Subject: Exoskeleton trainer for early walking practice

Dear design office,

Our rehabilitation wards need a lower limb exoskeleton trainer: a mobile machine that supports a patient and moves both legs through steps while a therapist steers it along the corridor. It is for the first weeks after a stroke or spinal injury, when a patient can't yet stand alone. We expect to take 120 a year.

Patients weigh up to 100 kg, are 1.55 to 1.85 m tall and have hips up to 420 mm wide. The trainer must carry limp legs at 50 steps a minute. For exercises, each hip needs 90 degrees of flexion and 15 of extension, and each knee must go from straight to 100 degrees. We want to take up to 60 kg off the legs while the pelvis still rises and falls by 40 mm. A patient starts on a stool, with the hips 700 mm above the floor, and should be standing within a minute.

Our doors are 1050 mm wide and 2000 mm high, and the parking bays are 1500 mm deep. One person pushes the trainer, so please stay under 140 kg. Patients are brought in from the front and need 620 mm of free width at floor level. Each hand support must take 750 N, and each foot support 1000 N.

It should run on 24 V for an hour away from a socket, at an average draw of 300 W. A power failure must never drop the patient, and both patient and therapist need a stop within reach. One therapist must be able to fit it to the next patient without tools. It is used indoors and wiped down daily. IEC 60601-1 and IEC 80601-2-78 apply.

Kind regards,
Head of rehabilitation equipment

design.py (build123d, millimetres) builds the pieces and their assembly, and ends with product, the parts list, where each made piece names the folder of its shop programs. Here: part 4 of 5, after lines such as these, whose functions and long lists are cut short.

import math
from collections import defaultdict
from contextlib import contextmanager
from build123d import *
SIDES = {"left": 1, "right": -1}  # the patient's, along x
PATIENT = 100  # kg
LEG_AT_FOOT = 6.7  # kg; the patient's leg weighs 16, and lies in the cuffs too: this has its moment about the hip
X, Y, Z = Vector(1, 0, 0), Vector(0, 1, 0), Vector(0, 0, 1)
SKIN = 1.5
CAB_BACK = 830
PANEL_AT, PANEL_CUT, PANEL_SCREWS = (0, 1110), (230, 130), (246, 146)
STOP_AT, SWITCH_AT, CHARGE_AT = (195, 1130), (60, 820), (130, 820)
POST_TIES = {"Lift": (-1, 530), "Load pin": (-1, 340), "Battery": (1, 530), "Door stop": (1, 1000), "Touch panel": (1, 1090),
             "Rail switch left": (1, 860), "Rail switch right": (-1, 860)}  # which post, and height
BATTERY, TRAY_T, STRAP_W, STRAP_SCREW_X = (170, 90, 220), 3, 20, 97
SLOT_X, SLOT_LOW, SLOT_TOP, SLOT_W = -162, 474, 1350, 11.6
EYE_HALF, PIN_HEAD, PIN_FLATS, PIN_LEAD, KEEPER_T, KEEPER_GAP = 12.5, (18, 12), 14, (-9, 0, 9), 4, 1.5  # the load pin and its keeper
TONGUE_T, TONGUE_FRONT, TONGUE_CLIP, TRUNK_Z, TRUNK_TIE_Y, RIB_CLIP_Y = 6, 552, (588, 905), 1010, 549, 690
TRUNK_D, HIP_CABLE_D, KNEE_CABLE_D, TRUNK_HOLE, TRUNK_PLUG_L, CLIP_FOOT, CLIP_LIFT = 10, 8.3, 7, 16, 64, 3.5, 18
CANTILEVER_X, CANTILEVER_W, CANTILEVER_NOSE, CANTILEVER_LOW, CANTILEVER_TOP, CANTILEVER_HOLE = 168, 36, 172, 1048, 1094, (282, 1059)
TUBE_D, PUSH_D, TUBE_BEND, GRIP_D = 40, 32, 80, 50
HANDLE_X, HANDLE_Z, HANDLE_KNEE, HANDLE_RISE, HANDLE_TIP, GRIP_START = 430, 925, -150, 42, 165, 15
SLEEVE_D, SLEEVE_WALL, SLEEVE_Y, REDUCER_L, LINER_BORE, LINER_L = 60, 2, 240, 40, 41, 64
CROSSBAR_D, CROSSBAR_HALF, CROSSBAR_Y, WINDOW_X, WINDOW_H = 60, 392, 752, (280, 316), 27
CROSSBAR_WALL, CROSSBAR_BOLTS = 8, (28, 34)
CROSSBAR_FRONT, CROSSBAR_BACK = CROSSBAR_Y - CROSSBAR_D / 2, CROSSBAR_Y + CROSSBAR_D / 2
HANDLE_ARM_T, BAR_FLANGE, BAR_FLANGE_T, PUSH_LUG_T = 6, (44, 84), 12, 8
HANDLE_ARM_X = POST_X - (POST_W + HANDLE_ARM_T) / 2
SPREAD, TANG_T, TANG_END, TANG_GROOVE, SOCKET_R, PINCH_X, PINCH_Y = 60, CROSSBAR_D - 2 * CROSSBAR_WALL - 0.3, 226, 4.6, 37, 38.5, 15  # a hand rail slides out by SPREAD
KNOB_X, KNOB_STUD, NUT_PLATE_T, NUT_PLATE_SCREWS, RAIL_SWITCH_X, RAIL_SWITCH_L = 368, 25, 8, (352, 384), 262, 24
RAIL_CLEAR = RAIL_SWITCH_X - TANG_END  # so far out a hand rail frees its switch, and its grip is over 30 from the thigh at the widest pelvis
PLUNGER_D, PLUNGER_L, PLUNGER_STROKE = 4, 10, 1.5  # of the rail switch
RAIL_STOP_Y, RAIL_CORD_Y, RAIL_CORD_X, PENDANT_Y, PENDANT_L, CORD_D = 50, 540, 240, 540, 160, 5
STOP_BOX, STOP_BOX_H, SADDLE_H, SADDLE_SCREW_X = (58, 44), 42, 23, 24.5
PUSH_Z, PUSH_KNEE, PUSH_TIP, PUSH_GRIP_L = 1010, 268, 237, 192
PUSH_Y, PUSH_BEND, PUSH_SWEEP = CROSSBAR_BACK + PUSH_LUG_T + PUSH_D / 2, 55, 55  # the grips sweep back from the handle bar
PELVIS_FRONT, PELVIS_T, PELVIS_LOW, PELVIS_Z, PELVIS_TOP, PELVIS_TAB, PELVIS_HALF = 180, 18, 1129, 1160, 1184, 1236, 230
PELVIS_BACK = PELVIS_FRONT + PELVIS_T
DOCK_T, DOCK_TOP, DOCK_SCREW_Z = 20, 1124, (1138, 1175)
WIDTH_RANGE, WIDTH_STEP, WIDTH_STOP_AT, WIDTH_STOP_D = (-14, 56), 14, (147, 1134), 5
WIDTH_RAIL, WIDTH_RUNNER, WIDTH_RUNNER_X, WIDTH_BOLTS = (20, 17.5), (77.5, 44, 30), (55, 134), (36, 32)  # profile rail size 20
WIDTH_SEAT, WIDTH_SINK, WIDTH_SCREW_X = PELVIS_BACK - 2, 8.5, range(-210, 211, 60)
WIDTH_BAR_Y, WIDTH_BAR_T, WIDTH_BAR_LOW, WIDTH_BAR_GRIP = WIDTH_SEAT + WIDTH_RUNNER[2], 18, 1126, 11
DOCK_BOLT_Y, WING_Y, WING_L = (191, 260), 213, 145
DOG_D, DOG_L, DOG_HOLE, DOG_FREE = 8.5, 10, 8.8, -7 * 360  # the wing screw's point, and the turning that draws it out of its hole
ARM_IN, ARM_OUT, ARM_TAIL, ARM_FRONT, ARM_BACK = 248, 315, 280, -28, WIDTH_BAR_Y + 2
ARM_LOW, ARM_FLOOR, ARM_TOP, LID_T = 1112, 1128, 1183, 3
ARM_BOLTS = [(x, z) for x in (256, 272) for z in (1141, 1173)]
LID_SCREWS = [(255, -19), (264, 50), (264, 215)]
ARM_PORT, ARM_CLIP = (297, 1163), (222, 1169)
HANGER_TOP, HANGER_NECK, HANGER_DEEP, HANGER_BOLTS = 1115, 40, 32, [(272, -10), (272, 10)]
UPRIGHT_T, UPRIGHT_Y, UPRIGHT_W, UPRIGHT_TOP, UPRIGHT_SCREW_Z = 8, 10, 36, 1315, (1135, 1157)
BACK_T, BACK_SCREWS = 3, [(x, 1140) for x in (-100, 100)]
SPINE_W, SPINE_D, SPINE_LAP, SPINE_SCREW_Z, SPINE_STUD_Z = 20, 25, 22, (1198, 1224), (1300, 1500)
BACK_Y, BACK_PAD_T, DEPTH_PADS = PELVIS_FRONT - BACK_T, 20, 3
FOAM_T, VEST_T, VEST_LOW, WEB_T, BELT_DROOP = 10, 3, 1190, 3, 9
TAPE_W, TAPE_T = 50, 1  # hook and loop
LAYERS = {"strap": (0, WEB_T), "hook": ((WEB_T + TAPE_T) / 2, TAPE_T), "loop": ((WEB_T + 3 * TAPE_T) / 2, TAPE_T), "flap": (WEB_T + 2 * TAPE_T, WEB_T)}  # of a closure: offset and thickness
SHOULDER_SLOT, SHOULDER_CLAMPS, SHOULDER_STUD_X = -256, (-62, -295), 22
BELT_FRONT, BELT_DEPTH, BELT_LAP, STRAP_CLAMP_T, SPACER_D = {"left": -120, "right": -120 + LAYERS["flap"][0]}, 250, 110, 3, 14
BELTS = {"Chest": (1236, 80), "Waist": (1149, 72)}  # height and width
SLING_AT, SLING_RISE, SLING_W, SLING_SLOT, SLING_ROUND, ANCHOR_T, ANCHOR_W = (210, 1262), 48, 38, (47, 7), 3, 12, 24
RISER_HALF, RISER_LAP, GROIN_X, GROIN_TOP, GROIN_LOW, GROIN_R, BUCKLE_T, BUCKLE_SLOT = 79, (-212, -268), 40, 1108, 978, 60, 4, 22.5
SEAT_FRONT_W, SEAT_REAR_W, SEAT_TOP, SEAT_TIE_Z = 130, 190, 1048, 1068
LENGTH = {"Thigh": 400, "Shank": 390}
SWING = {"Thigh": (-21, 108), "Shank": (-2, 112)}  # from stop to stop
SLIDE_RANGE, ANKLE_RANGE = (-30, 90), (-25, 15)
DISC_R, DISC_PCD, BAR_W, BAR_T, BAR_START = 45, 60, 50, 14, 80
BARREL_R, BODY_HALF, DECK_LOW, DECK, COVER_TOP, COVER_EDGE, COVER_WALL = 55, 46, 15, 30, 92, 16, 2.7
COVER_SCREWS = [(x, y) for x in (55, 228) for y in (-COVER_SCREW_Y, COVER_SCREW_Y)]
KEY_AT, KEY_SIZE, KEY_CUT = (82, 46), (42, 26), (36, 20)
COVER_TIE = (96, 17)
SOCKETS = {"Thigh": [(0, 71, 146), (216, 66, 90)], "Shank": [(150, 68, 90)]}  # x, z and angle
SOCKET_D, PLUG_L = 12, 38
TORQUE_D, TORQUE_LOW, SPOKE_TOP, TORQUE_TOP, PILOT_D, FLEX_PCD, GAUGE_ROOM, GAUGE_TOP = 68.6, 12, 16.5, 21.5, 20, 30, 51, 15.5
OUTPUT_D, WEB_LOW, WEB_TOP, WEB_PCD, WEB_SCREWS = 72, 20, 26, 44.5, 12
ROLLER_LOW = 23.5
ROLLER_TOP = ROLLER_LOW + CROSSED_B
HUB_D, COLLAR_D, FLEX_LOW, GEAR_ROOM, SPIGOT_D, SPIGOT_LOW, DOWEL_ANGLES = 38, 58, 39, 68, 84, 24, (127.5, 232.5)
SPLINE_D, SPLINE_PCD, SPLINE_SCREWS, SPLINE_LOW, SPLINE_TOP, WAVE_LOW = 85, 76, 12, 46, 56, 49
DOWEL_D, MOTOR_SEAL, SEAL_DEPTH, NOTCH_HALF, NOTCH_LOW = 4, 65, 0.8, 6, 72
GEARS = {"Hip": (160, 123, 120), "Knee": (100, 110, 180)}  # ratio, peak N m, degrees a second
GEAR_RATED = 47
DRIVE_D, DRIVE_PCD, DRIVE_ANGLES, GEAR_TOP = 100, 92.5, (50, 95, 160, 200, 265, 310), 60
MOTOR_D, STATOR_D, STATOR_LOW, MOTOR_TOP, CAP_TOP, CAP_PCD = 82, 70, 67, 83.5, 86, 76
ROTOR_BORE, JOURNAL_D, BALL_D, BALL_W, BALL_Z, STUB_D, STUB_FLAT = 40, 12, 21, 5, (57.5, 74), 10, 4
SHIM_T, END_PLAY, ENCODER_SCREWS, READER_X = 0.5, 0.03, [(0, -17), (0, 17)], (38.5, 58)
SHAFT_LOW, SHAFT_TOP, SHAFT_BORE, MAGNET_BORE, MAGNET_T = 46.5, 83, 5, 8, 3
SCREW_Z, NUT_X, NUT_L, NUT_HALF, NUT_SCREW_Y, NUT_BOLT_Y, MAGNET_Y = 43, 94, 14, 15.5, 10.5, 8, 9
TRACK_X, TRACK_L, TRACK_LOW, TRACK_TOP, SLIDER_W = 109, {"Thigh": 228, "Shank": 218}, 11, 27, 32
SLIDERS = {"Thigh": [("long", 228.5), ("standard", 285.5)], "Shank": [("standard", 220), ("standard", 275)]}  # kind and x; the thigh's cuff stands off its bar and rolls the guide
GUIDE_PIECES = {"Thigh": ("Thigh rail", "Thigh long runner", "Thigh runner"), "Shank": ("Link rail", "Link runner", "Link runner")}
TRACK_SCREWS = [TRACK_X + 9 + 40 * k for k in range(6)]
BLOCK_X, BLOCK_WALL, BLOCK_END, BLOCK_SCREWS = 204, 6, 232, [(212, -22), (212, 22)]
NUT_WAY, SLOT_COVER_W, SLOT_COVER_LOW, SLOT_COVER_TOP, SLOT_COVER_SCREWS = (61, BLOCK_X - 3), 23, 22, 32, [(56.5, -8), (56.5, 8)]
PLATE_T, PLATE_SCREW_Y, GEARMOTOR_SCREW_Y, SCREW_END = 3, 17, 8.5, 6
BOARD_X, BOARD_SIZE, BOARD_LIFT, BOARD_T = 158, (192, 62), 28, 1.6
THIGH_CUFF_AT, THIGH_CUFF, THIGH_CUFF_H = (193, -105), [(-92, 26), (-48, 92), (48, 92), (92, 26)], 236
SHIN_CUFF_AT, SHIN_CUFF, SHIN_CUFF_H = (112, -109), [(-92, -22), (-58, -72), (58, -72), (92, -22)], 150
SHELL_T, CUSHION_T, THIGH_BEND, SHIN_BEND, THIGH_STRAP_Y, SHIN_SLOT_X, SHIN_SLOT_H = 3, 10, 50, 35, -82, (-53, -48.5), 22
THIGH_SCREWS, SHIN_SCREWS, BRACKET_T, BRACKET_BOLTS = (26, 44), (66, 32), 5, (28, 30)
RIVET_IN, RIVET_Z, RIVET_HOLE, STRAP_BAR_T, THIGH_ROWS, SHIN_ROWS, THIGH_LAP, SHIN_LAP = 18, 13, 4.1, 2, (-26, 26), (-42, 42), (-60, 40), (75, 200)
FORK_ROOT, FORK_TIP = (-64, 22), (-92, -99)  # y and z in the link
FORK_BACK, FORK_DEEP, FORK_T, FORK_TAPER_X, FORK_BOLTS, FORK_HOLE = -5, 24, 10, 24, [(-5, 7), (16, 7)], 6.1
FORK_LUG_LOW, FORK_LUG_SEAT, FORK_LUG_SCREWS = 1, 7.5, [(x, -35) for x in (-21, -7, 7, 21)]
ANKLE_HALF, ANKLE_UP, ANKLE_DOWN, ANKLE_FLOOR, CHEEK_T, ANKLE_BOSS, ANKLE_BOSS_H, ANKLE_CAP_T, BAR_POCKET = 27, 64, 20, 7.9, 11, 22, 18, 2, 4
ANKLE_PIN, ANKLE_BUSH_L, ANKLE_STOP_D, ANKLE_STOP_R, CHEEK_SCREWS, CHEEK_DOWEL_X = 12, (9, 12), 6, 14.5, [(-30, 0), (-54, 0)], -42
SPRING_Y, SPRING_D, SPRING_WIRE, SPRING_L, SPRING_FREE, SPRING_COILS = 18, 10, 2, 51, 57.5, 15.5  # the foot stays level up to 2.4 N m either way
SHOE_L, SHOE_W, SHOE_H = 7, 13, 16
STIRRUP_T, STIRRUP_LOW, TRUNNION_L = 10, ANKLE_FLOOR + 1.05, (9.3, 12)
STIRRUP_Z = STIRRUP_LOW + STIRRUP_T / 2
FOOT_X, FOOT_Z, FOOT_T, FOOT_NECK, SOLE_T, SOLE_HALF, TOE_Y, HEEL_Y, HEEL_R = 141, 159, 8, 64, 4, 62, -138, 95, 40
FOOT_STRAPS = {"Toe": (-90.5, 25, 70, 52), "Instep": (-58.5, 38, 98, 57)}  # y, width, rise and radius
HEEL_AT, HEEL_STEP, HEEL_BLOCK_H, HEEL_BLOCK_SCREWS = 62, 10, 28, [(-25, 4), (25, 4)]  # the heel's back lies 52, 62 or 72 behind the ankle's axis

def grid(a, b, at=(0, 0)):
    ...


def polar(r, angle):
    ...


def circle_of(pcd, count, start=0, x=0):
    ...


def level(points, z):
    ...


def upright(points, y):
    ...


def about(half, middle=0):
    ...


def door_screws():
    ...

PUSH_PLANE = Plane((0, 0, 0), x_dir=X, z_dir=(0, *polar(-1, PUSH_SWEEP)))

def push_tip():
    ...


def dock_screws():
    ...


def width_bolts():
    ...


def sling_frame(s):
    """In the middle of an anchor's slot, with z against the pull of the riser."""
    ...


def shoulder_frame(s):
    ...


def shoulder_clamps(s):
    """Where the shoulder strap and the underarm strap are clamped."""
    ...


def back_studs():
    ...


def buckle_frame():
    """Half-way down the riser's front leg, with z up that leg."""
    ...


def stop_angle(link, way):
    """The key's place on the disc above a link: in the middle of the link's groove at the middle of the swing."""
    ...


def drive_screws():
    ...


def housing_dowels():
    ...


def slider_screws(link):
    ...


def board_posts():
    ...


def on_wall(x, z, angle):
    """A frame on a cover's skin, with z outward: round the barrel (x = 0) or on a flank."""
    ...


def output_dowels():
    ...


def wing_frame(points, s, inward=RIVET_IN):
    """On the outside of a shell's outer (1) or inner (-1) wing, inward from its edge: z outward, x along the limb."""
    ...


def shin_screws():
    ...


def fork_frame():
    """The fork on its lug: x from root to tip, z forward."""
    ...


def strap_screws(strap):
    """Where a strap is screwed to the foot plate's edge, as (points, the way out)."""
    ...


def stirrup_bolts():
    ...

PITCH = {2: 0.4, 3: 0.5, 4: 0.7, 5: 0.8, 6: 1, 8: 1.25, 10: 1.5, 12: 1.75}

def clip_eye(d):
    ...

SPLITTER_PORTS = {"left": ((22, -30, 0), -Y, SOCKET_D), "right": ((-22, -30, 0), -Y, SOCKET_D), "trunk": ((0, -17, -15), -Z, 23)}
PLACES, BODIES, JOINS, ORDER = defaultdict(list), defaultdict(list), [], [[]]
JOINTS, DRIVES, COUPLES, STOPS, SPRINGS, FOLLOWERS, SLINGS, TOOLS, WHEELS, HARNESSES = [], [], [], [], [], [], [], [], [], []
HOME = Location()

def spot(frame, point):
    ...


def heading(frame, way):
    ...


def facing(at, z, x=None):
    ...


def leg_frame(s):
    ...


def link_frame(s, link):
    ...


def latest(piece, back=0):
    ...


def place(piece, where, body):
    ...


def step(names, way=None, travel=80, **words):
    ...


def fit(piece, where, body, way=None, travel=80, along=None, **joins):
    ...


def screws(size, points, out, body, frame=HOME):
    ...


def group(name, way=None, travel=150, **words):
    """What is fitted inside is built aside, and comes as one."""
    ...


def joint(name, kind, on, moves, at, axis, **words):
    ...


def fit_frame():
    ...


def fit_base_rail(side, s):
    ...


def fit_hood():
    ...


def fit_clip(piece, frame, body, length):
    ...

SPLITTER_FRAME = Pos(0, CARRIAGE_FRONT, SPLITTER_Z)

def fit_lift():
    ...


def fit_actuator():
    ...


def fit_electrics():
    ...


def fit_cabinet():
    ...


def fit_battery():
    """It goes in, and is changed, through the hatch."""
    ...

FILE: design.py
def fit_hand_rail(side, s, bar):
    body, clamp, top = f"{side} rail", f"{side} rail clamp", HANDLE_Z + TANG_T / 2 - TANG_GROOVE + KNOB_STUD
    bars, axis, tube = facing((0, CROSSBAR_Y, HANDLE_Z), Z, X * s), Pos(s * HANDLE_X, 0, HANDLE_Z), facing((s * HANDLE_X, 0, HANDLE_Z), Y, X)
    socket = fit("Handle socket", bars * Pos(HANDLE_X, 0, 0), body, X * s, 180)
    fit("Nut plate", bars * Pos(0, 0, CROSSBAR_D / 2), "frame", Z)
    guide, _ = screws("Cap M6x20", [(x, 0, CROSSBAR_D / 2 + NUT_PLATE_T) for x in NUT_PLATE_SCREWS], Z, "frame", bars)
    knob = fit("Rail knob", Pos(s * KNOB_X, CROSSBAR_Y, top), clamp, Z)
    tip, plunger = bars * Pos(RAIL_SWITCH_X, 0, -TANG_T / 2), f"{side} rail switch"
    switch = [place("Rail switch", bars * Pos(RAIL_SWITCH_X, 0, -CROSSBAR_D / 2), "frame"), place("Rail switch plunger", tip, plunger)]
    step(switch, -Z, 15)
    with group(f"{side} hand rail", -Y):
        rail = fit(f"Hand rail {side}", axis, body)
        reducer = fit("Rail reducer", tube * Pos(0, 0, SLEEVE_Y), body, Y, weld=rail)
        sleeve = fit(f"Rail sleeve {side}", tube, body, Y, weld=reducer)
        liner = fit("Sleeve liner", tube * Pos(0, 0, CROSSBAR_BACK), body, Y, glue=sleeve)  # with epoxy, after plating
        if side == "left":
            fit("Cord bush", tube * facing((-SLEEVE_D / 2, 0, RAIL_CORD_Y), -X), body, -X, 20, press=sleeve)
            station = [place("Rail stop", axis * Pos(0, RAIL_STOP_Y, 0), body), place("Rail stop head", axis * Pos(0, RAIL_STOP_Y, STOP_BOX_H - 3), body)]
            step(station, Z)
            fit("Rail stop saddle", axis * Pos(0, RAIL_STOP_Y, 0), body, -Z)
            screws("Cap M4x25", [(x, RAIL_STOP_Y, -SADDLE_H + 2) for x in about(SADDLE_SCREW_X)], -Z, body, axis)
        else:
            control = [place("Hand control", axis * Pos(0, PENDANT_Y, 0), body), place("Hand control stop", axis * facing((11, PENDANT_Y, -62), X), body)]
            step(control, Y, 530)
            JOINS.append([control[0], sleeve, "clamp"])
        fit("Hand grip", axis, body, along=rail, press=rail)
    screws("Cap M8x40", [(HANDLE_X + PINCH_X, y, TANG_T / 2) for y in about(PINCH_Y)], Z, body, bars)
    JOINS.append([socket, sleeve, "clamp"])
    fit("Tube plug", tube * Pos(0, 0, CROSSBAR_BACK), body, Y, 12, press=liner)
    joint(clamp, "screw", "frame", clamp, (s * KNOB_X, CROSSBAR_Y, top), Z, pitch=PITCH[10], range=(0, 14 * 360), comes_out=True)
    # Right in, a hand rail is parked, to pass a door: its switch then holds a stop circuit open, and neither legs nor lift can move.
    joint(body, "slide", "frame", body, (s * KNOB_X, CROSSBAR_Y, HANDLE_Z), X * s, range=(0, SPREAD), after={clamp: 180}, holds_by=[knob, socket])
    STOPS.extend({"joint": body, "at": end, "between": [socket, other]} for end, other in ((0, bar), (SPREAD, guide)))
    joint(plunger, "slide", "frame", plunger, tip.position, Z, range=(0, PLUNGER_STROKE))
    FOLLOWERS.append({"joint": plunger, "between": [switch[1], socket], "toward": 1})


def fit_handles():
    beam = fit("Handle bar", Pos(0, CROSSBAR_Y, HANDLE_Z), "frame", X, 720)
    with group("push bar", Y):
        bar = fit("Push bar", Pos(0, PUSH_Y, PUSH_Z), "frame")
        for x in about(HANDLE_ARM_X):
            fit("Push lug", facing((x, CROSSBAR_BACK, HANDLE_Z), Y, -X), "frame", -Y, weld=bar)
    screws("Cap M8x80", upright([p for x in about(HANDLE_ARM_X) for p in grid(*CROSSBAR_BOLTS, (x, HANDLE_Z))], CROSSBAR_BACK + PUSH_LUG_T), Y, "frame")
    (x, z), (u, w), bends = push_tip(), polar(1, -PUSH_BEND), Pos(0, PUSH_Y, PUSH_Z) * Location(PUSH_PLANE)
    for side, s in SIDES.items():
        fit_hand_rail(side, s, beam)
        grip = bends * facing((s * x, z, 0), (s * u, w, 0))
        fit("Push grip", grip, "frame", heading(grip, Z), PUSH_GRIP_L + 10, press=bar)


def fit_door():
    with group("door", Y):
        fit("Cabinet door", Pos(0, CAB_BACK - SKIN, 0), "frame")
        fit("Touch panel", facing((PANEL_AT[0], CAB_BACK, PANEL_AT[1]), Y, X), "frame", Y)
        screws("Button M4x6", upright(grid(*PANEL_SCREWS, PANEL_AT), CAB_BACK - SKIN), -Y, "frame")
        for piece, (x, z) in (("Stop button", STOP_AT), ("Main switch", SWITCH_AT), ("Charge socket", CHARGE_AT)):
            fit(piece, facing((x, CAB_BACK, z), Y), "frame", Y)
            fit("Panel nut", facing((x, CAB_BACK - SKIN, z), -Y), "frame", -Y)
    screws("Button M4x6", upright(door_screws(), CAB_BACK), Y, "frame")


def fit_pelvis():
    for x in about(CANTILEVER_X):
        fit("Pelvis foot", Pos(x, 0, 0), "carriage", Z)
        screws("Cap M10x70", [(x, y, CANTILEVER_LOW) for y in DOCK_BOLT_Y], -Z, "carriage")
    with group("pelvis beam", Z):
        beam = fit("Pelvis beam", HOME, "carriage")
        for x in about(WIDTH_STOP_AT[0])[::-1]:
            fit("Width stop", facing((x, PELVIS_BACK - 10, WIDTH_STOP_AT[1]), Y), "carriage", Y, 20, press=beam)
        fit("Width rail", facing((-PELVIS_HALF, WIDTH_SEAT, PELVIS_Z), Y, X), "carriage", Y)
        screws("Cap M5x22", [(x, WIDTH_SEAT + WIDTH_RAIL[1] - WIDTH_SINK, PELVIS_Z) for x in WIDTH_SCREW_X], Y, "carriage")
        fit("Back spine", HOME, "carriage", Y)
        screws("Cap M8x35", [(0, PELVIS_BACK + SPINE_LAP, z) for z in SPINE_SCREW_Z], Y, "carriage")
    screws("Cap M8x35", upright(dock_screws(), PELVIS_FRONT - DOCK_T), -Y, "carriage")
    with group("back plate", -Y):
        plate = fit("Back plate", Pos(0, BACK_Y, 0), "carriage")
        for z in SPINE_STUD_Z:
            fit("Back stud", facing((0, BACK_Y, z), Y), "carriage", -Y, 40, press=plate)
        for at in back_studs():
            fit("Strap stud", facing(at + Y * BACK_Y, Y), "carriage", -Y, 20, press=plate)
    step([place("Back nut", facing((0, PELVIS_FRONT + SPINE_D, z), Y), "carriage") for z in SPINE_STUD_Z], Y, 15)
    screws("Button M5x12", upright(BACK_SCREWS, BACK_Y), -Y, "carriage")
    TOOLS.append({"on": beam, "at": (0, 0, PELVIS_Z), "payload_kg": PATIENT - 2 * LEG_AT_FOOT})  # the trunk hangs in the slings of both arms


def arm_clip_frame(s):
    return facing((s * ARM_CLIP[0], WIDTH_BAR_Y + WIDTH_BAR_T, ARM_CLIP[1]), Y, -Z)


def fit_arm(side, s):
    body, clamp, width = f"{side} arm", f"{side} width clamp", f"{side} width"
    for x in WIDTH_RUNNER_X:
        fit("Width runner", facing((s * x, WIDTH_SEAT, PELVIS_Z), Y, X), body, X * s, 230)
    bar, stop = fit(f"Width bar {side}", HOME, body, Y, 40), latest("Width stop", side == "left")
    screws("Cap M5x16", [(s * x, WIDTH_BAR_Y + WIDTH_BAR_GRIP, z) for x, z in width_bolts()], Y, body)
    tip = Pos(s * CANTILEVER_X, WING_Y, WIDTH_BAR_LOW + DOG_L)
    wing = fit("Wing screw", tip * Rot(0, 0, 95 if s > 0 else 15), clamp, -Z, 110)
    fit(f"Pelvis arm {side}", HOME, body, -Y)
    screws("Cap M8x35", [(s * x, WIDTH_BAR_Y + WIDTH_BAR_T, z) for x, z in ARM_BOLTS], Y, body)
    fit("Hip hanger", leg_frame(s), body, -Z)
    screws("Cap M8x30", [(s * x, y, ARM_FLOOR) for x, y in HANGER_BOLTS], Z, body)
    fit(f"Arm lid {side}", Pos(0, 0, ARM_TOP), body, Z)
    screws("Sunk M3x8", [(s * x, y, ARM_TOP + LID_T) for x, y in LID_SCREWS], Z, body)
    screws("Button M8x10", [(s * ARM_PORT[0], ARM_FRONT, ARM_PORT[1])], -Y, body)
    fit_clip("Cable clip", arm_clip_frame(s), body, 10)
    joint(clamp, "screw", "carriage", clamp, tip.position, Z, pitch=PITCH[12], range=(-24 * 360, 0), comes_out=True)
    joint(width, "slide", "carriage", body, (s * WIDTH_RUNNER_X[1], WIDTH_SEAT + 10, PELVIS_Z), X * s, range=WIDTH_RANGE, after={clamp: DOG_FREE, f"{side} rail": RAIL_CLEAR}, holds_by=[wing, bar])
    STOPS.extend({"joint": width, "at": end, "between": [bar, stop]} for end in WIDTH_RANGE)


def fit_drive(name, kind, frame, above, body, chassis_copy, axis, swing):
    """A hip or knee drive. Its output stays with the link above, and its housing moves."""
    out, rotor = heading(frame, Z), f"{name} rotor"
    up = lambda z: frame * Pos(0, 0, z)
    step([place("Output bearing outer", up(ROLLER_LOW), body), place("Output bearing inner", up(ROLLER_LOW), above)], out)
    fit("Bearing sleeve", frame, above, out)  # a foil shim to suit each bearing's width makes both of its rings clamp
    for x, y in housing_dowels():
        fit("Housing dowel", frame * Pos(x, y, DECK - 6), body, out, press=chassis_copy)
    housing = fit("Gear housing", frame, body, out)
    fit("Lip seal", up(ROLLER_TOP + 0.3), body, out, press=housing)
    fit("Gear O-ring", up(SPLINE_LOW - SEAL_DEPTH / 2), body, out)
    plate = fit("Bearing plate", frame, above, -out)
    screws("Cap M3x16", level(circle_of(WEB_PCD, WEB_SCREWS, 15), WEB_LOW), -Z, above, frame)
    hub = fit("Output hub", frame, above, out)
    disc = fit("Torque disc", frame, above, -out)
    fit("Torque gauges", frame, above, -out, glue=disc)
    fit("Encoder ring", up(DECK_LOW + 0.3), above, -out, glue=plate)
    fit("Output reader", frame, body, -out, glue=chassis_copy)
    for x, y in output_dowels():
        fit("Output dowel", frame * Pos(x, y, TORQUE_LOW + 0.3), above, out, press=hub)
    flexspline = fit(f"{kind} flexspline", frame, above, out)
    screws("Cap M5x30", level(circle_of(FLEX_PCD, 6), FLEX_LOW + 4), Z, above, frame)
    fit("Wire tube", frame, above, out, glue=hub)
    fit(f"{kind} circular spline", frame, body, out)
    screws("Cap M3x12", level(circle_of(SPLINE_PCD, SPLINE_SCREWS), SPLINE_TOP - 3.5), Z, body, frame)
    fit("Motor O-ring", up(SPLINE_TOP + SEAL_DEPTH / 2), body, out)
    with group(f"{name} motor", out):
        case = fit("Motor housing", frame, body)
        stator = fit("Stator", frame, body, out, glue=case)
        with group(rotor, out):
            shaft = fit("Rotor shaft", frame, rotor)
            magnets = fit("Rotor", up(STATOR_LOW - 2), rotor, out, glue=shaft)
            for z, way in zip(BALL_Z, (-out, out)):
                rings = [place("Rotor bearing outer", up(z), body), place("Rotor bearing inner", up(z), rotor)]
                step(rings, way)
                JOINS.append([rings[1], shaft, "press"])
            fit("Encoder magnet", up(SHAFT_TOP - MAGNET_T), rotor, out, glue=shaft)
        fit("Bearing shim", up(BALL_Z[1] + BALL_W), body, out)  # chosen for 0.02 to 0.05 of end play, so that the wave generator's thrust meets a shoulder either way
        fit("Motor cap", frame, body, out)
        screws("Sunk M3x8", level(circle_of(CAP_PCD, 4, 45), CAP_TOP), Z, body, frame)
        wave = fit(f"{kind} wave generator", frame, rotor, -out, press=shaft)
        fit("Circlip", up(WAVE_LOW - 1) * Rot(0, 0, 90), rotor, -out, 10, snap=shaft)
    screws("Cap M4x40", level(drive_screws(), GEAR_TOP + 3), Z, body, frame)
    fit("Rotor encoder", up(CAP_TOP), body, out)
    screws("Pan M2x4", level(ENCODER_SCREWS, CAP_TOP + 1), Z, body, frame)
    joint(name, "hinge", above, body, spot(frame, (0, 0, DECK)), axis, range=swing)
    joint(rotor, "hinge", body, rotor, spot(frame, (0, 0, STATOR_LOW)), axis)
    ratio, peak, speed = GEARS[kind]
    COUPLES.append({"follows": rotor, "drive": name, "ratio": ratio, "between": [wave, flexspline], "unit": True})
    DRIVES.append({"joint": name, "by": [stator, magnets], "rated": GEAR_RATED, "peak": peak, "speed": speed, "brake": False})


def fit_slide(name, link, frame, body, bar):
    """The sliding bar with its guide, and the screw that sets the link's length."""
    out, down, screw = heading(frame, Z), heading(frame, X), f"{body} screw"
    on_axis = lambda x: frame * facing((x, 0, SCREW_Z), X, -Z)
    rail, *runners = GUIDE_PIECES[link]
    places = [x for _, x in SLIDERS[link]]
    with group(bar, -out):
        fit(f"{link} bar", frame, bar)
        fit(rail, frame * Pos(TRACK_X, 0, TRACK_LOW), bar, out)
        screws("Cap M3x10", [(x, 0, TRACK_LOW + 5.5) for x in TRACK_SCREWS], Z, bar, frame)
        for runner, x in zip(runners[::-1], places[::-1]):
            fit(runner, frame * Pos(x, 0, TRACK_LOW), body, -down, 220)
    screws("Sunk M3x6", level(slider_screws(link), DECK), Z, body, frame)
    with group(f"{body} screw drive", out):
        fit("Screw block", frame, body)
        fit("Thrust bearing", on_axis(BLOCK_X - 5), body, -down)
        spindle = fit("Lead screw", on_axis(0), screw, -down)
        fit("Thrust bearing", on_axis(BLOCK_X + BLOCK_WALL), body, down)
        coupling = fit("Coupling", on_axis(BLOCK_X + BLOCK_WALL + 5.05), screw, down, clamp=spindle)  # screwed on to 0.05 of end play, then clamped
        with group(f"{body} gear motor", down):
            motor = [place("Gear motor", on_axis(BLOCK_END + PLATE_T), body), place("Gear motor shaft", on_axis(BLOCK_END + PLATE_T), screw)]
            step(motor)
            fit("Motor plate", frame * Pos(BLOCK_END, 0, SCREW_Z), body, -down)
            screws("Sunk M3x8", [(BLOCK_END, y, SCREW_Z) for y in about(GEARMOTOR_SCREW_Y)], -X, body, frame)
        JOINS.append([coupling, motor[1], "clamp"])
        screws("Cap M3x8", [(BLOCK_END + PLATE_T, y, SCREW_Z) for y in about(PLATE_SCREW_Y)], X, body, frame)
        nut_block = fit("Nut block", frame, bar, -down)
        nut = fit("Lead nut", on_axis(NUT_X), bar, -down)
        screws("Cap M3x12", [(NUT_X - 4, y, SCREW_Z) for y in about(NUT_SCREW_Y)], -X, bar, frame)
        fit("Magnet", frame * Pos(NUT_X + NUT_L / 2, MAGNET_Y, SCREW_Z + 9), bar, out, glue=nut_block)
        fit("Slot cover", frame, body, -down, 120)
    screws("Cap M4x25", level(BLOCK_SCREWS, DECK + 18), Z, body, frame)
    screws("Cap M3x8", level(SLOT_COVER_SCREWS, SLOT_COVER_TOP), Z, body, frame)
    screws("Sunk M5x20", [(NUT_X + NUT_L / 2, y, 0) for y in about(NUT_BOLT_Y)], -Z, bar, frame)
    joint(name, "slide", body, bar, spot(frame, (places[0], 0, TRACK_TOP)), down, range=SLIDE_RANGE)
    joint(screw, "hinge", body, screw, on_axis(BLOCK_X).position, down)
    COUPLES.append({"follows": screw, "drive": name, "ratio": -180, "between": [spindle, nut], "unit": True})
    DRIVES.append({"joint": name, "by": motor, "rated": 300, "peak": 600, "speed": 5, "brake": True})  # it runs while a key is held, and its screw locks itself


def socket_frames(s, link):
    return [link_frame(s, link) * on_wall(x, z, s * angle) for x, z, angle in SOCKETS[link]]


def fit_link(side, s, link):
    frame, body, thigh = link_frame(s, link), f"{side} {link.lower()}", link == "Thigh"
    out, above = heading(frame, Z), f"{side} arm" if thigh else f"{side} thigh bar"
    kind, way, disc = ("Hip", -s, "Hip hanger") if thigh else ("Knee", s, "Thigh bar")
    name = f"{side} {kind.lower()}"
    key = fit("Stop key", frame * Rot(0, 0, stop_angle(link, way)), above, out, 20, glue=latest(disc))
    with group(body, out, 45):
        plate = fit(f"{link} chassis", frame, body)
        STOPS.extend({"joint": name, "at": end, "between": [plate, key]} for end in SWING[link])
        fit_drive(name, kind, frame, above, body, plate, out * way, SWING[link])
        fit_slide(f"{body} length", link, frame, body, f"{body} bar")
        posts = board_posts()
        step([place("Long standoff", frame * Pos(x, y, DECK), body) for x, y in posts], out)
        fit("Joint board", frame * Pos(BOARD_X, 0, DECK + BOARD_LIFT), body, out)
        screws("Button M3x6", level(posts, DECK + BOARD_LIFT + BOARD_T), Z, body, frame)
        with group(f"{body} cover", out):
            shell = fit(f"{link} cover {side}", frame, body)
            for x, y in COVER_SCREWS:
                lug = fit("Cover block", frame * Pos(x, y, DECK) * Rot(0, 0, 180 * (y < 0)), body, -out, glue=shell)
                fit("Insert", frame * facing((x, y, DECK), -Z), body, -out, press=lug)  # knurled, and melted in
            fit("Joint ring", frame * Pos(0, 0, COVER_TOP), body, out, glue=shell)
            fit("Length keys", frame * on_wall(*KEY_AT, -90 * s), body, -Y, glue=shell)
            if thigh:
                fit("Tie mount", frame * facing((COVER_TIE[0], s * COVER_TIE[1], COVER_TOP - COVER_WALL), -Z, Y), body, -out, glue=shell)
            for socket, (x, _, _) in zip(socket_frames(s, link), SOCKETS[link]):
                fit("Leg socket", socket, body, heading(socket, Z))
                fit("Socket nut", socket * Pos(0, 0, -COVER_WALL - (0 if x else 0.56)), body, heading(socket, -Z), 12)
        screws("Cap M3x16", level(COVER_SCREWS, DECK_LOW + 3.5), -Z, body, frame)
    screws("Button M6x18", level(circle_of(DISC_PCD, 6), 4), -Z, above, frame)
    wire_link(body.capitalize(), frame, s, thigh)


def fit_foot(side, s):
    frame, bar, foot = leg_frame(s) * Pos(sum(LENGTH.values()), 0, 0), f"{side} shank bar", f"{side} foot"
    out, ankle, bar_copy = heading(frame, Z), f"{side} ankle", latest("Shank bar")
    fit("Ankle bush", frame * Pos(0, 0, ANKLE_FLOOR), bar, out, press=bar_copy)
    stop = fit("Ankle stop", frame * Pos(ANKLE_STOP_R, 0, BAR_POCKET), bar, out, press=bar_copy)
    fit("Cheek dowel", frame * Pos(CHEEK_DOWEL_X, 0, BAR_POCKET), bar, out, press=bar_copy)
    stirrup = fit(f"Stirrup {side}", frame * Pos(0, 0, STIRRUP_LOW), foot, out, 60)
    for end, y in zip(("front", "rear"), about(s * SPRING_Y)):
        body, nose = f"{side} {end} shoe", frame * Pos(0, y, STIRRUP_Z)
        shoe = fit("Spring shoe", nose, body, out)
        spring = fit("Ankle spring", nose * facing((-SHOE_L, 0, 0), -X), bar, out)
        SPRINGS.append({"copy": spring, "from": [bar, spot(nose, X * (-SHOE_L - SPRING_L))], "to": [body, spot(nose, X * -SHOE_L)]})
        joint(body, "slide", bar, body, nose.position, heading(frame, X), range=(-9.1, 0))
        STOPS.append({"joint": body, "at": 0, "between": [shoe, bar_copy]})
        FOLLOWERS.append({"joint": body, "between": [shoe, stirrup], "toward": 1})
    with group(f"{side} cheek", out, 60):
        cheek = fit("Ankle cheek", frame * Pos(0, 0, BAR_T), bar)
        fit("Cheek bush", frame * facing((0, 0, 2 * STIRRUP_Z - ANKLE_FLOOR), -Z), bar, -out, press=cheek)
    screws("Sunk M5x20", level(CHEEK_SCREWS, BAR_T + CHEEK_T), Z, bar, frame)
    fit("Ankle cap", frame * Pos(0, 0, BAR_T + ANKLE_BOSS_H), bar, out, glue=cheek)
    trunnion = frame * facing((0, 0, STIRRUP_LOW - TRUNNION_L[0]), -Z)
    fit("Ankle washer", trunnion, foot, -out, 20)
    screws("Button M6x10", [(0, 0, 1.6)], Z, foot, trunnion)
    ground = Pos(s * FOOT_X, 0, FOOT_Z)
    with group(f"{side} sandal", -out, 40):
        plate = fit(f"Foot plate {side}", ground, foot)
        fit("Sole", ground, foot, -Z, glue=plate)
        heel = ground * Pos(0, HEEL_AT, FOOT_T)
        fit("Heel block", heel, foot, Z)
        for x, y in HEEL_BLOCK_SCREWS:
            fit("Heel hand screw", heel * Pos(x, y, HEEL_BLOCK_H), foot, Z, 43)
        fit("Heel strap", ground, foot, Y, 60)
        for points, way in strap_screws("Heel"):
            screws("Flanged M4x12", [Vector(p) + way * WEB_T for p in points], way, foot, ground)
        for name, (y, *_) in reversed(FOOT_STRAPS.items()):
            arch = ground * facing((0, y, 0), Z, X * -s)
            for half, tape, (points, way) in zip(("strap", "flap"), ("hook", "loop"), strap_screws(name)[::-s]):
                with group(f"{side} {name.lower()} {half}", -Y, 110):
                    webbing = fit(f"{name} {half}", arch, foot)
                    fit(f"{name} {tape} tape", arch, foot, -Y, 45, sew=webbing)
                screws("Flanged M4x12", [Vector(p) + way * WEB_T for p in points], way, foot, ground)
    screws("Button M6x18", level(stirrup_bolts(), STIRRUP_LOW - FOOT_T), -Z, foot, frame)
    joint(ankle, "hinge", bar, foot, spot(frame, (0, 0, STIRRUP_Z)), out * -s, range=ANKLE_RANGE, holds_by=[shoe, stirrup])
    STOPS.extend({"joint": ankle, "at": end, "between": [stirrup, stop]} for end in ANKLE_RANGE)
    TOOLS.append({"on": plate, "at": spot(ground, (0, 0, FOOT_T)), "payload_kg": LEG_AT_FOOT})


def rivet_strap(wing, rows, body):
    for row in rows:
        bar = wing * Pos(row, 0, WEB_T)
        fit("Strap bar", bar, body, heading(wing, Z), 10)
        step([place("Strap rivet", bar * Pos(x, 0, STRAP_BAR_T), body) for x in about(RIVET_Z)], heading(wing, Z), 15)

def fit_cuffs(side, s):
    frame, bar = link_frame(s, "Thigh"), f"{side} thigh bar"
    cuff = frame * facing((THIGH_CUFF_AT[0], 0, THIGH_CUFF_AT[1]), X * -s, Z)
    fit("Cuff bracket", cuff, bar, heading(frame, -Z), 30)
    screws("Sunk M5x16", level(grid(*BRACKET_BOLTS, (THIGH_CUFF_AT[0], 0)), -BRACKET_T), -Z, bar, frame)
    with group(f"{side} thigh cuff", -Y, 200):
        shell = fit("Thigh shell", cuff, bar)
        for half, tape, layer, wing in (("flap", "hook", "loop", 1), ("strap", "loop", "hook", -1)):  # the hooks face away from the patient
            with group(f"{side} thigh {half}", heading(cuff, Z), 200):
                strap = fit(f"Thigh {half}", cuff, bar)
                for z in THIGH_ROWS:
                    fit(f"Thigh {tape} tape", cuff * Pos(sum(THIGH_LAP) / 2, THIGH_STRAP_Y + LAYERS[layer][0], z), bar, Y * -wing, 20, sew=strap)
            rivet_strap(cuff * wing_frame(THIGH_CUFF, wing), THIGH_ROWS, bar)
        fit("Thigh pad", cuff, bar, heading(cuff, Z), 250, glue=shell)
        if side == "right":
            fit("Thigh strap tail", cuff * Pos(0, THIGH_STRAP_Y - WEB_T / 2, 24 * s), bar, -Y, sew=strap)
        else:
            fit("Thigh strap tab", cuff * Pos(0, THIGH_STRAP_Y - WEB_T / 2, -48), bar, -Y, sew=strap)
    screws("Button M5x8", upright(grid(*THIGH_SCREWS), THIGH_CUFF[1][1] - SHELL_T / 2), -Y, bar, cuff)

    frame, shank, x = link_frame(s, "Shank"), f"{side} shank", SHIN_CUFF_AT[0]
    lug, cuff = frame * facing((x, 0, 0), Z, X * s), frame * facing((x, 0, SHIN_CUFF_AT[1]), X * -s, Z)
    fit("Fork lug", lug, shank, -Y)
    screws("Cap M6x20", level(FORK_LUG_SCREWS, FORK_LUG_SEAT), -Z, shank, lug)
    with group(f"{side} fork", -Y, 150):
        fit("Shin fork", lug * fork_frame(), shank)
        fit("Shin plate", cuff, shank, Y)
        screws("Cap M4x22", [(FORK_TIP[1] - SHIN_CUFF_AT[1], FORK_TIP[0], 11)], Z, shank, cuff)
        hooks = [cuff * Pos(0, SHIN_CUFF[1][1] - BRACKET_T - (SHELL_T + TAPE_T) / 2, z) for z in SHIN_ROWS]
        for hook in hooks:
            fit("Shin hook tape", hook, shank, -Y, 20, glue=latest("Shin plate"))
        shell = fit("Shin shell", cuff, shank, Y)
        screws("Button M5x8", upright(shin_screws(), SHIN_CUFF[1][1] + SHELL_T / 2), Y, shank, cuff)
        for end, z, hook in zip(("first", "second"), SHIN_ROWS, hooks):
            with group(f"{side} {end} shin strap", heading(cuff, Z * z).normalized(), 70):
                strap = fit("Shin strap", cuff * Pos(0, 0, z), shank)
                fit("Shin loop tape", hook * Pos((SHIN_LAP[1] - SHIN_LAP[0]) / 2, -TAPE_T, 0), shank, Y, 20, sew=strap)
        rivet_strap(cuff * wing_frame(SHIN_CUFF, 1), SHIN_ROWS, shank)
        fit("Shin pad", cuff, shank, heading(cuff, Z), 170, glue=shell)
    screws("Cap M6x30", upright(FORK_BOLTS, 15), Y, shank, lug * fork_frame())


def fit_vest():
    back = Pos(0, BACK_Y, 0)
    pad = fit("Back pad", back, "carriage", -Y, glue="Back plate-1")  # pads and vest sit on adhesive hook-and-loop tape, and come off for washing
    for k in range(DEPTH_PADS):
        pad = fit("Depth pad", back * Pos(0, -BACK_PAD_T * (k + 1), 0), "carriage", -Y, glue=pad)
    foam = fit("Vest foam", back, "carriage", -Y, glue="Back plate-1")
    fit("Vest", back, "carriage", -Y, glue=foam)
    for side, s in SIDES.items():
        frame = back * shoulder_frame(s)
        for piece, tape, (x, z) in zip((f"Underarm strap {side}", "Shoulder strap"), ("hook", "loop"), shoulder_clamps(s)[::-1]):
            strap = place(piece, frame, "carriage")
            step([strap], in_place="threaded")
            fit(f"Shoulder {tape} tape", frame, "carriage", heading(frame, X * s), 60, sew=strap)
            clamp = frame * facing((x, BACK_T + WEB_T, z), Y, X)
            fit("Strap clamp", clamp, "carriage", Y, 20)
            step([place("Back nut", clamp * Pos(x, 0, STRAP_CLAMP_T), "carriage") for x in about(SHOULDER_STUD_X)], Y, 15)


def fit_belts(side, s):
    arm, inward, face = f"{side} arm", X * -s, ARM_IN - UPRIGHT_T
    tape = "hook" if side == "left" else "loop"
    fit("Strap upright", facing((s * ARM_IN, UPRIGHT_Y, 0), inward, Y * -s), arm, inward, 20)
    for belt, (z, _) in reversed(BELTS.items()):
        hang = Pos(0, UPRIGHT_Y, z) * Rot(BELT_DROOP, 0, 0) * facing((0, 0, 0), Z * s, X * s)
        with group(f"{side} {belt.lower()} belt", inward, 20):
            half = fit(f"{belt} belt {side}", hang, arm)
            for y in (0, BELT_DEPTH):
                fit(f"Belt {tape} tape", hang * Pos(0, BELT_FRONT["left"] + LAYERS[tape][0] + y, 0), arm, Y * s, 20, sew=half)
    step([place("Belt spacer", facing((s * face, UPRIGHT_Y, z), inward), arm) for z in UPRIGHT_SCREW_Z], inward, 20)
    fit("Sling anchor", Pos(0, UPRIGHT_Y, 0) * facing((0, 0, 0), Z, X * s) * Pos(0, -UPRIGHT_Y, 0), arm, inward, 20)
    screws("Button M8x35", [(s * (face - WEB_T - ANCHOR_T), UPRIGHT_Y, z) for z in UPRIGHT_SCREW_Z], inward, arm)
    fit("Belt hand screw", facing((s * ARM_IN, UPRIGHT_Y, BELTS["Chest"][0]), -inward), arm, -inward, 28)
    fit(f"Belt tail {side}", hang * Pos(face, 0, 0), arm, -inward, sew=half)


def fit_sling():
    """Its seams are box stitches, proved at 4 times the patient's weight."""
    straps = []
    for k, (side, s) in enumerate(SIDES.items(), 1):
        arm, sling = f"{side} arm", sling_frame(s)
        riser = place("Hip riser", sling, arm)
        step([riser], in_place="threaded")
        buckle = fit("Buckle", sling * buckle_frame() * Pos(0, -WEB_T / 2, 0), arm, along=riser)
        tab = place("Buckle tab", sling, arm)
        step([tab], in_place="threaded")
        straps.append(fit("Groin strap", Pos(s * GROIN_X, UPRIGHT_Y, 0), arm, -Z, 140, sew=[riser, tab]))
        JOINS.extend([[riser, f"Sling anchor-{k}", "tie"], [riser, buckle, "tie"], [tab, buckle, "tie"]])
    across = [fit("Seat tie", Pos(0, UPRIGHT_Y + y, SEAT_TIE_Z), "left arm", -Z, 140, sew=straps) for y in about(RISER_HALF + 2 * WEB_T)]
    across.append(fit("Sling seat", Pos(0, UPRIGHT_Y, 0), "left arm", X, 60, sew=straps))
    fit("Seat pad", Pos(0, UPRIGHT_Y, 0), "left arm", Z, 30, glue=across[-1])
    SLINGS.extend([copy, "left arm", "right arm"] for copy in across)  # the seat stays in the middle: the risers swing and are let out as the arms part


def fit_plugs():
    """The moulded plugs of the outside cables, by the socket that each one sits on."""
    sockets = {f"splitter {port}": (SPLITTER_FRAME * facing(at, out), "carriage") for port, (at, out, _) in SPLITTER_PORTS.items()}
    for side, s in SIDES.items():
        (hip, thigh), (shank,) = socket_frames(s, "Thigh"), socket_frames(s, "Shank")
        sockets |= {f"{side} hip": (hip, f"{side} thigh"), f"{side} thigh": (thigh, f"{side} thigh"), f"{side} shank": (shank, f"{side} shank")}
    return {name: fit("Trunk plug" if "trunk" in name else "Leg plug", frame, body, heading(frame, Z), 15) for name, (frame, body) in sockets.items()}


def fit_all():
    fit_frame()
    for side, s in SIDES.items():
        fit_base_rail(side, s)
    for stage in (fit_hood, fit_lift, fit_actuator, fit_electrics, fit_cabinet, fit_battery, fit_handles, fit_door, fit_pelvis):
        stage()
    for side, s in SIDES.items():
        fit_arm(side, s)
        for link in LENGTH:
            fit_link(side, s, link)
        fit_foot(side, s)
    for side, s in SIDES.items():
        fit_cuffs(side, s)
    fit_vest()
    for side, s in SIDES.items():
        fit_belts(side, s)
    fit_sling()
    wire_column()
    wire_door()
    wire_legs(fit_plugs())


def copies(piece, shape):
    return [where * shape for where in PLACES[piece]]


#   BAT      25.6 V from the battery (30 A fuse inside), charged at 5 A through the socket and F4 (7.5 A).
#   CONTROL  24 V through F5 (1 A) and the main switch: touch panel, relay coils, and the main board's 5 V and 3.3 V.
#   +24V     30 A through F1 and the 35 A relays K1 and K2 in series; K3 precharges it. The stop buttons on the door, on the left hand rail and
#            on the hand control each open both coil circuits, which cuts lift and legs. The switch of a parked hand rail holds one of them open: K1's the left, K2's the right.
#   LIFT     6 A through F6 (7.5 A) and two half bridges; its Hall signals share the Lift cable, and the load pin has its own. The screw holds without power.
#   LEFT, RIGHT  One feed for each leg, through F2 and F3 (15 A), with CAN: trunk, splitter, hip cable, thigh board; on through its 12 A fuse and the knee cable.
#            A leg takes 4 A in walking, may take 12 A without end, and takes 18 A for the moments in which both joints give their rated torque at full speed.
#   CAN      A star of three twisted pairs from the splitter, each ended by 180 ohm: on the main board, and on both shank boards, whose switch SW1 is closed.
#   Each joint board has three half bridges and two current sensors for its motor (12 A at the rated torque, 27 A peak), a relay that shorts the windings
#   when the power drops, RS485 with TVS arrays and 5 V for both encoders and the torque gauges, a 1 A bridge for the length motor, inputs for the keys, and two Hall end switches.

def on_copy(copy, at, **ways):
    """A point and directions of a copy, in the product's frame."""
    piece, number = copy.rsplit("-", 1)
    frame = PLACES[piece][int(number) - 1]
    return {"at": spot(frame, at), **{word: heading(frame, way) for word, way in ways.items()}}


def lead(copy, at, out, row, by="lead"):
    return {"on": copy, "by": by, **on_copy(copy, at, out=out, row=row)}


def header(board, number, **words):
    return {"board": board, "ref": f"J{number}", **words}


def tie(number, d):
    return {"tie": f"Tie mount-{number}", **on_copy(f"Tie mount-{number}", (0, 0, 4.7 + d / 2), along=Y)}


def post_tie(name, d):
    return tie(list(POST_TIES).index(name) + 1, d)


def clip(copy, d):
    return {"by": copy, **on_copy(copy, clip_eye(d), along=Y)}


def bush(copy, z=0):
    return {"by": copy, **on_copy(copy, (0, 0, z), along=Z)}


def harness(name, after, a, b, way, cores, cable=None, cover=None, single=0, **holds):
    """From end a to end b, pin to like pin. cores: (net, size and colour, amps); cable: the kind and diameter of their jacket; single: so many of the first lie beside it."""
    pins, single = list(enumerate(cores, 1)), single if cable else len(cores)
    made_of = {"wires": [[net, f"a.{k}", f"b.{k}", *rest] for k, (net, *rest) in pins[:single]]} if single else {}
    if cable:
        made_of["cables"] = [{"kind": cable[0], "d": cable[1], "from": "a", "to": "b", "cores": [[net, str(k), str(k), *rest] for k, (net, *rest) in pins[single:]]}]
    run = {"via": ["a", *way, "b"], **({"cover": cover} if cover else {})}
    HARNESSES.append({"name": name, "after": after, "ends": {"a": a, "b": b}, "holds": holds, "runs": [run], **made_of})


def wires(nets, size, colours, amps=0.05):
    return [(net, f"{colour} {size}", amps) for net, colour in zip(nets.split(), colours.split())]


def bus(rails, size, amps, signal="0.34 mm2"):
    """A pair for each rail that is named, and CAN."""
    return [core for rail in rails.split() for core in wires(f"{rail} GND", size, "red black", amps)] + wires("CANH CANL", signal, "yellow green")


def doubled_bus(rail, size, amps):
    """Two contacts of the board's plug share each pole."""
    return wires(f"{rail} {rail} GND GND", f"{size} silicone", "red red black black", amps / 2) + wires("CANH CANL", "AWG22 silicone", "yellow green")


def stop_wires(nets, size):
    return wires(nets, size, "orange brown violet blue", 0.1)


def wire_link(name, frame, s, thigh):
    board, encoder = latest("Joint board"), wires("+5V GND ENC_A ENC_B", "AWG28", "red black white blue")
    via = lambda *points: [spot(frame, p) for p in points]
    harness(f"{name} phases", board, lead(latest("Stator"), (32.8, 0, STATOR_LOW + 12.8), X, -Y), header(board, 3, fitted_in_place=True), [35],
            wires("W V U", "AWG16 silicone", "blue green yellow", 12))
    harness(f"{name} rotor encoder", board, lead(latest("Rotor encoder"), (11, 7.5, 1.8), X, Y), header(board, 4, keyed="by length"), [85, *via((45, 12, 87.8), (68, 16, 83))], encoder, cover="twisted")
    harness(f"{name} output encoder", board, lead(latest("Output reader"), (READER_X[1] - 4, 0, DECK + 1), Z, Y), header(board, 5, keyed="by length"),
            [70, *via((55, -10, 55), (54, -15, 72), (60, -16, 78))], encoder, cover="twisted")
    harness(f"{name} torque", board, lead(latest("Torque gauges"), (0, 0, GAUGE_TOP), Z, Y), header(board, 8, keyed="by length", fitted_in_place=True),  # it twists on the axis, in the wire tube
            [93, *via((0, 0, 80), (4, 0, 87.4)), "cap", 75, *via((48, -8, 87.4), (69, -16, 84))], wires("+5V GND ENC_A ENC_B", "AWG30 PTFE", "red black white blue"),
            cap={"by": "glue", "on": latest("Motor cap"), **on_copy(latest("Motor cap"), (20, 0, CAP_TOP + 0.9), along=X)})
    harness(f"{name} length motor", board, lead(latest("Gear motor"), (-12.2, 0, 38), -X, Y), header(board, 7), [60, *via((268, 0, 74), (250, 0, 79))],
            wires("LEN_1 LEN_2", "AWG26", "red white", 0.6) + wires("+3V3 GND LEN_A LEN_B", "AWG26", "blue black yellow green"))
    harness(f"{name} keys", board, lead(latest("Length keys"), ((KEY_CUT[0] / 2 - 0.3) * s, 0, -4.8), X * s, Y), header(board, 6), [150, *via((135, -37 * s, 52), (180, -36 * s, 70), (196, -18 * s, 80))],
            wires("KEY_UP KEY_DOWN GND", "AWG28", "white grey black"))
    socket = lambda back, way: lead(latest("Leg socket", back), (way * s * SOCKET_D / 2, 0, -7), X * (way * s), Y)
    if thigh:
        round_motor = [(*polar(46, s * angle), 73) for angle in (110, 80, 50)]
        harness(f"{name} bus in", latest("Socket nut"), socket(1, -1), header(board, 1, keyed="by pin count"), [138, *via(*round_motor, (62, 26 * s, 78)), "roof", 112, *via((126, 10 * s, 78), (128, -20 * s, 78), (152, -10 * s, 84))],
                doubled_bus("+24V", "AWG18", 12), cover="ties", roof=tie(len(PLACES["Tie mount"]), 6.5))
        harness(f"{name} bus out", board, socket(0, 1), header(board, 2, keyed="by pin count"), [85, *via((186, 34 * s, 72), (184, 16 * s, 85))], doubled_bus("SHANK", "AWG18", 10))
    else:
        harness(f"{name} bus in", board, socket(0, 1), header(board, 1), [100, *via((122, 30 * s, 78), (120, 10 * s, 80), (148, 0, 85))], doubled_bus("+24V", "AWG18", 10))


def wire_column():
    board = "Main board-1"
    harness("Battery", "Battery strap-1", lead("Battery-1", (65, -20, BATTERY[2]), Z, X), header(board, 1), [165, "post", 205, (112, 660, 610), (90, 685, 660)],
            wires("GND BAT", "AWG12 silicone", "black red", 25), post=post_tie("Battery", 8))
    harness("Lift", board, lead("Lift actuator-1", (0, 45, 155), Z, X), header(board, 7), [212, "post", 235, (-70, 655, 610), (-40, 685, 665)],
            wires("DOWN UP", "1 mm2", "brown blue", 6) + wires("+5V GND LIFT_A LIFT_B", "0.34 mm2", "red black yellow green"), ("2x1 + 4x0.34 cable", 7), post=post_tie("Lift", 7))
    harness("Load pin", board, lead("Load pin-1", PIN_LEAD, -X, Y), header(board, 10), [245, (-128, 696, 210), (-121, 660, 262), "post", 370, (-100, 628, 440), (-95, 640, 590), (-70, 662, 645)],
            wires("+5V GND LOAD", "0.14 mm2", "red black white"), ("3x0.14 screened cable", 3.5), post=post_tie("Load pin", 3.5))
    harness("Hand control", "@right hand rail", lead("Hand control-1", (0, 0, -PENDANT_L), -Z, X), header(board, 9, fitted_in_place=True),
            [330, (-415, 530, 700), (-340, 525, 675), (-265, 560, 645), "bush", 385, (-235, 745, 655), (-150, 745, 660), (-88, 690, 661)],
            wires("HAND_UP HAND_DOWN GND", "0.14 mm2", "white grey black") + stop_wires("STOP_A2 STOP_A3 STOP_B2 STOP_B3", "0.14 mm2"), ("7x0.14 white flex cable", CORD_D), bush=bush("Cord bush-1"))
    harness("Rail stop", "@left hand rail", lead("Rail stop-1", (-TUBE_D / 2, 0, 0), X, Y), header(board, 5, fitted_in_place=True),
            [560, (HANDLE_X + 8, 90, HANDLE_Z), (HANDLE_X + 12, 500, HANDLE_Z), "rail", 270, (320, 545, 860), "wing", 390, (235, 690, 860), (200, 745, 790), (115, 690, 752)],
            stop_wires("STOP_A1 STOP_A2 STOP_B1 STOP_B2", "0.14 mm2"), ("4x0.14 white flex cable", CORD_D), rail=bush("Cord bush-3"), wing=bush("Cord bush-2"))
    for k, (side, s) in enumerate(SIDES.items()):
        name = f"Rail switch {side}"
        harness(name, f"Rail switch-{k + 1}", lead(f"Rail switch-{k + 1}", (0, 0, -RAIL_SWITCH_L), -Z, X), header(board, 12 + k),
                [315, (s * 225, 750, 850), (s * 150, 735, 865), (s * 125, 660, 905), "post", 190 if s > 0 else 275, (s * 100, 645, 825), (50, 665, 805)],
                stop_wires(f"CONTROL STOP_{'AB'[k]}0", "AWG26"), cover="sleeve", post=post_tie(name, 3))


def wire_door():
    """Nothing is tied to the door: it comes 200 off on its leads, and each of them pulls off there."""
    board = "Main board-1"
    tabs = lambda copy: lead(copy, (0, 0, -32), -Z, X, "spade 2.8") | {"pitch": 5}
    harness("Charger", board, tabs("Charge socket-1"), header(board, 2), [390, (140, 760, 720), (130, 720, 655)], wires("CHARGE GND", "AWG18", "red black", 5))
    harness("Main switch", board, tabs("Main switch-1"), header(board, 3), [370, (55, 750, 720), (60, 710, 665), (80, 680, 735)], wires("STANDBY CONTROL", "AWG22", "red orange", 0.7))
    harness("Door stop", board, tabs("Stop button-1"), header(board, 4), [430, (215, 750, 1040), (150, 740, 1000), (145, 690, 1080), (130, 640, 1060), "post", 275, (110, 650, 870), (78, 665, 785)],
            stop_wires("STOP_A0 STOP_A1 STOP_B0 STOP_B1", "AWG22"), cover="sleeve", post=post_tie("Door stop", 4.5))
    harness("Touch panel", board, lead("Touch panel-1", (0, -50, -25), -Z, X, "JST XH 4"), header(board, 8), [440, (0, 740, 1090), (50, 690, 1050), (110, 640, 1135), "post", 390, (70, 640, 1000), (20, 680, 800)],
            bus("CONTROL", "AWG22", 0.4, "AWG22"), cover="twisted", post=post_tie("Touch panel", 4))


def wire_legs(plugs):
    def plug(name, socket, kind="M12 power 4", length=PLUG_L):
        return {"on": socket, "drawn": plugs[name], "by": kind, "keyed": "pins in, sockets out", **on_copy(plugs[name], (0, 0, length), out=Z)}

    harness("Trunk", "Trunk bush-1", header("Main board-1", 6, fitted_in_place=True, amps=16, after="Main board-1"), plug("splitter trunk", "Splitter-1", "M23 6", TRUNK_PLUG_L),  # the 16 A version of the pluggable terminal
            [290, (-100, 700, 790), (-125, 705, 865), (-168, 703, 888), "rib", 620, (-192, 703, 680), (-192, 639, 595), (-191, 575, 680), "tongue",
             130, (-180, 574, 980), "slot", 48, "bush", 270, (-135, 445, 1005), (-60, 450, 1000), (-5, 480, 1035)],
            bus("LEFT RIGHT", "AWG14 silicone", 12, "0.25 mm2"), ("2x0.25 screened twisted pair robot cable", 3.6), cover="braid", single=4,
            rib=clip("Trunk clip-2", TRUNK_D) | {"after": "Trunk clip-2"}, tongue=clip("Trunk clip-1", TRUNK_D) | {"after": "@tongue clip"},
            slot={"tie": "Lift tongue-1", "at": (SLOT_X, TRUNK_TIE_Y, TRUNK_Z), "along": Y}, bush=bush("Trunk bush-1", -2))
    for k, (side, s) in enumerate(SIDES.items()):
        hip, thigh, shank = (plug(f"{side} {at}", f"Leg socket-{3 * k + n}") for n, at in enumerate(("hip", "thigh", "shank"), 1))
        harness(f"Hip cable {side}", hip["drawn"], plug(f"splitter {side}", "Splitter-1"), hip, [390, (s * 60, 310, 1140), "arm", 445, (s * 330, 285, 1160), (s * 350, 200, 1165)],
                bus("+24V", "2.5 mm2", 12), ("2x2.5 + 2x0.34 twisted pair robot cable", HIP_CABLE_D), arm=clip(f"Cable clip-{k + 1}", HIP_CABLE_D))
        harness(f"Knee cable {side}", shank["drawn"], thigh, shank, [645, *(spot(leg_frame(s), (x, s * 220, 50 - s * 30)) for x in (310, 450))],
                bus("+24V", "1.5 mm2", 10), ("2x1.5 + 2x0.34 twisted pair robot cable", KNEE_CABLE_D))


# The parts list

STEEL, ALU, ALU_HARD, ALU_SHEET, STAINLESS = "mild steel S235", "aluminium 6061-T6", "aluminium 7075-T6", "aluminium 5052-H32", "stainless steel 304"


def handed(*names):
    return [f"{name} {side}" for name in names for side in SIDES]
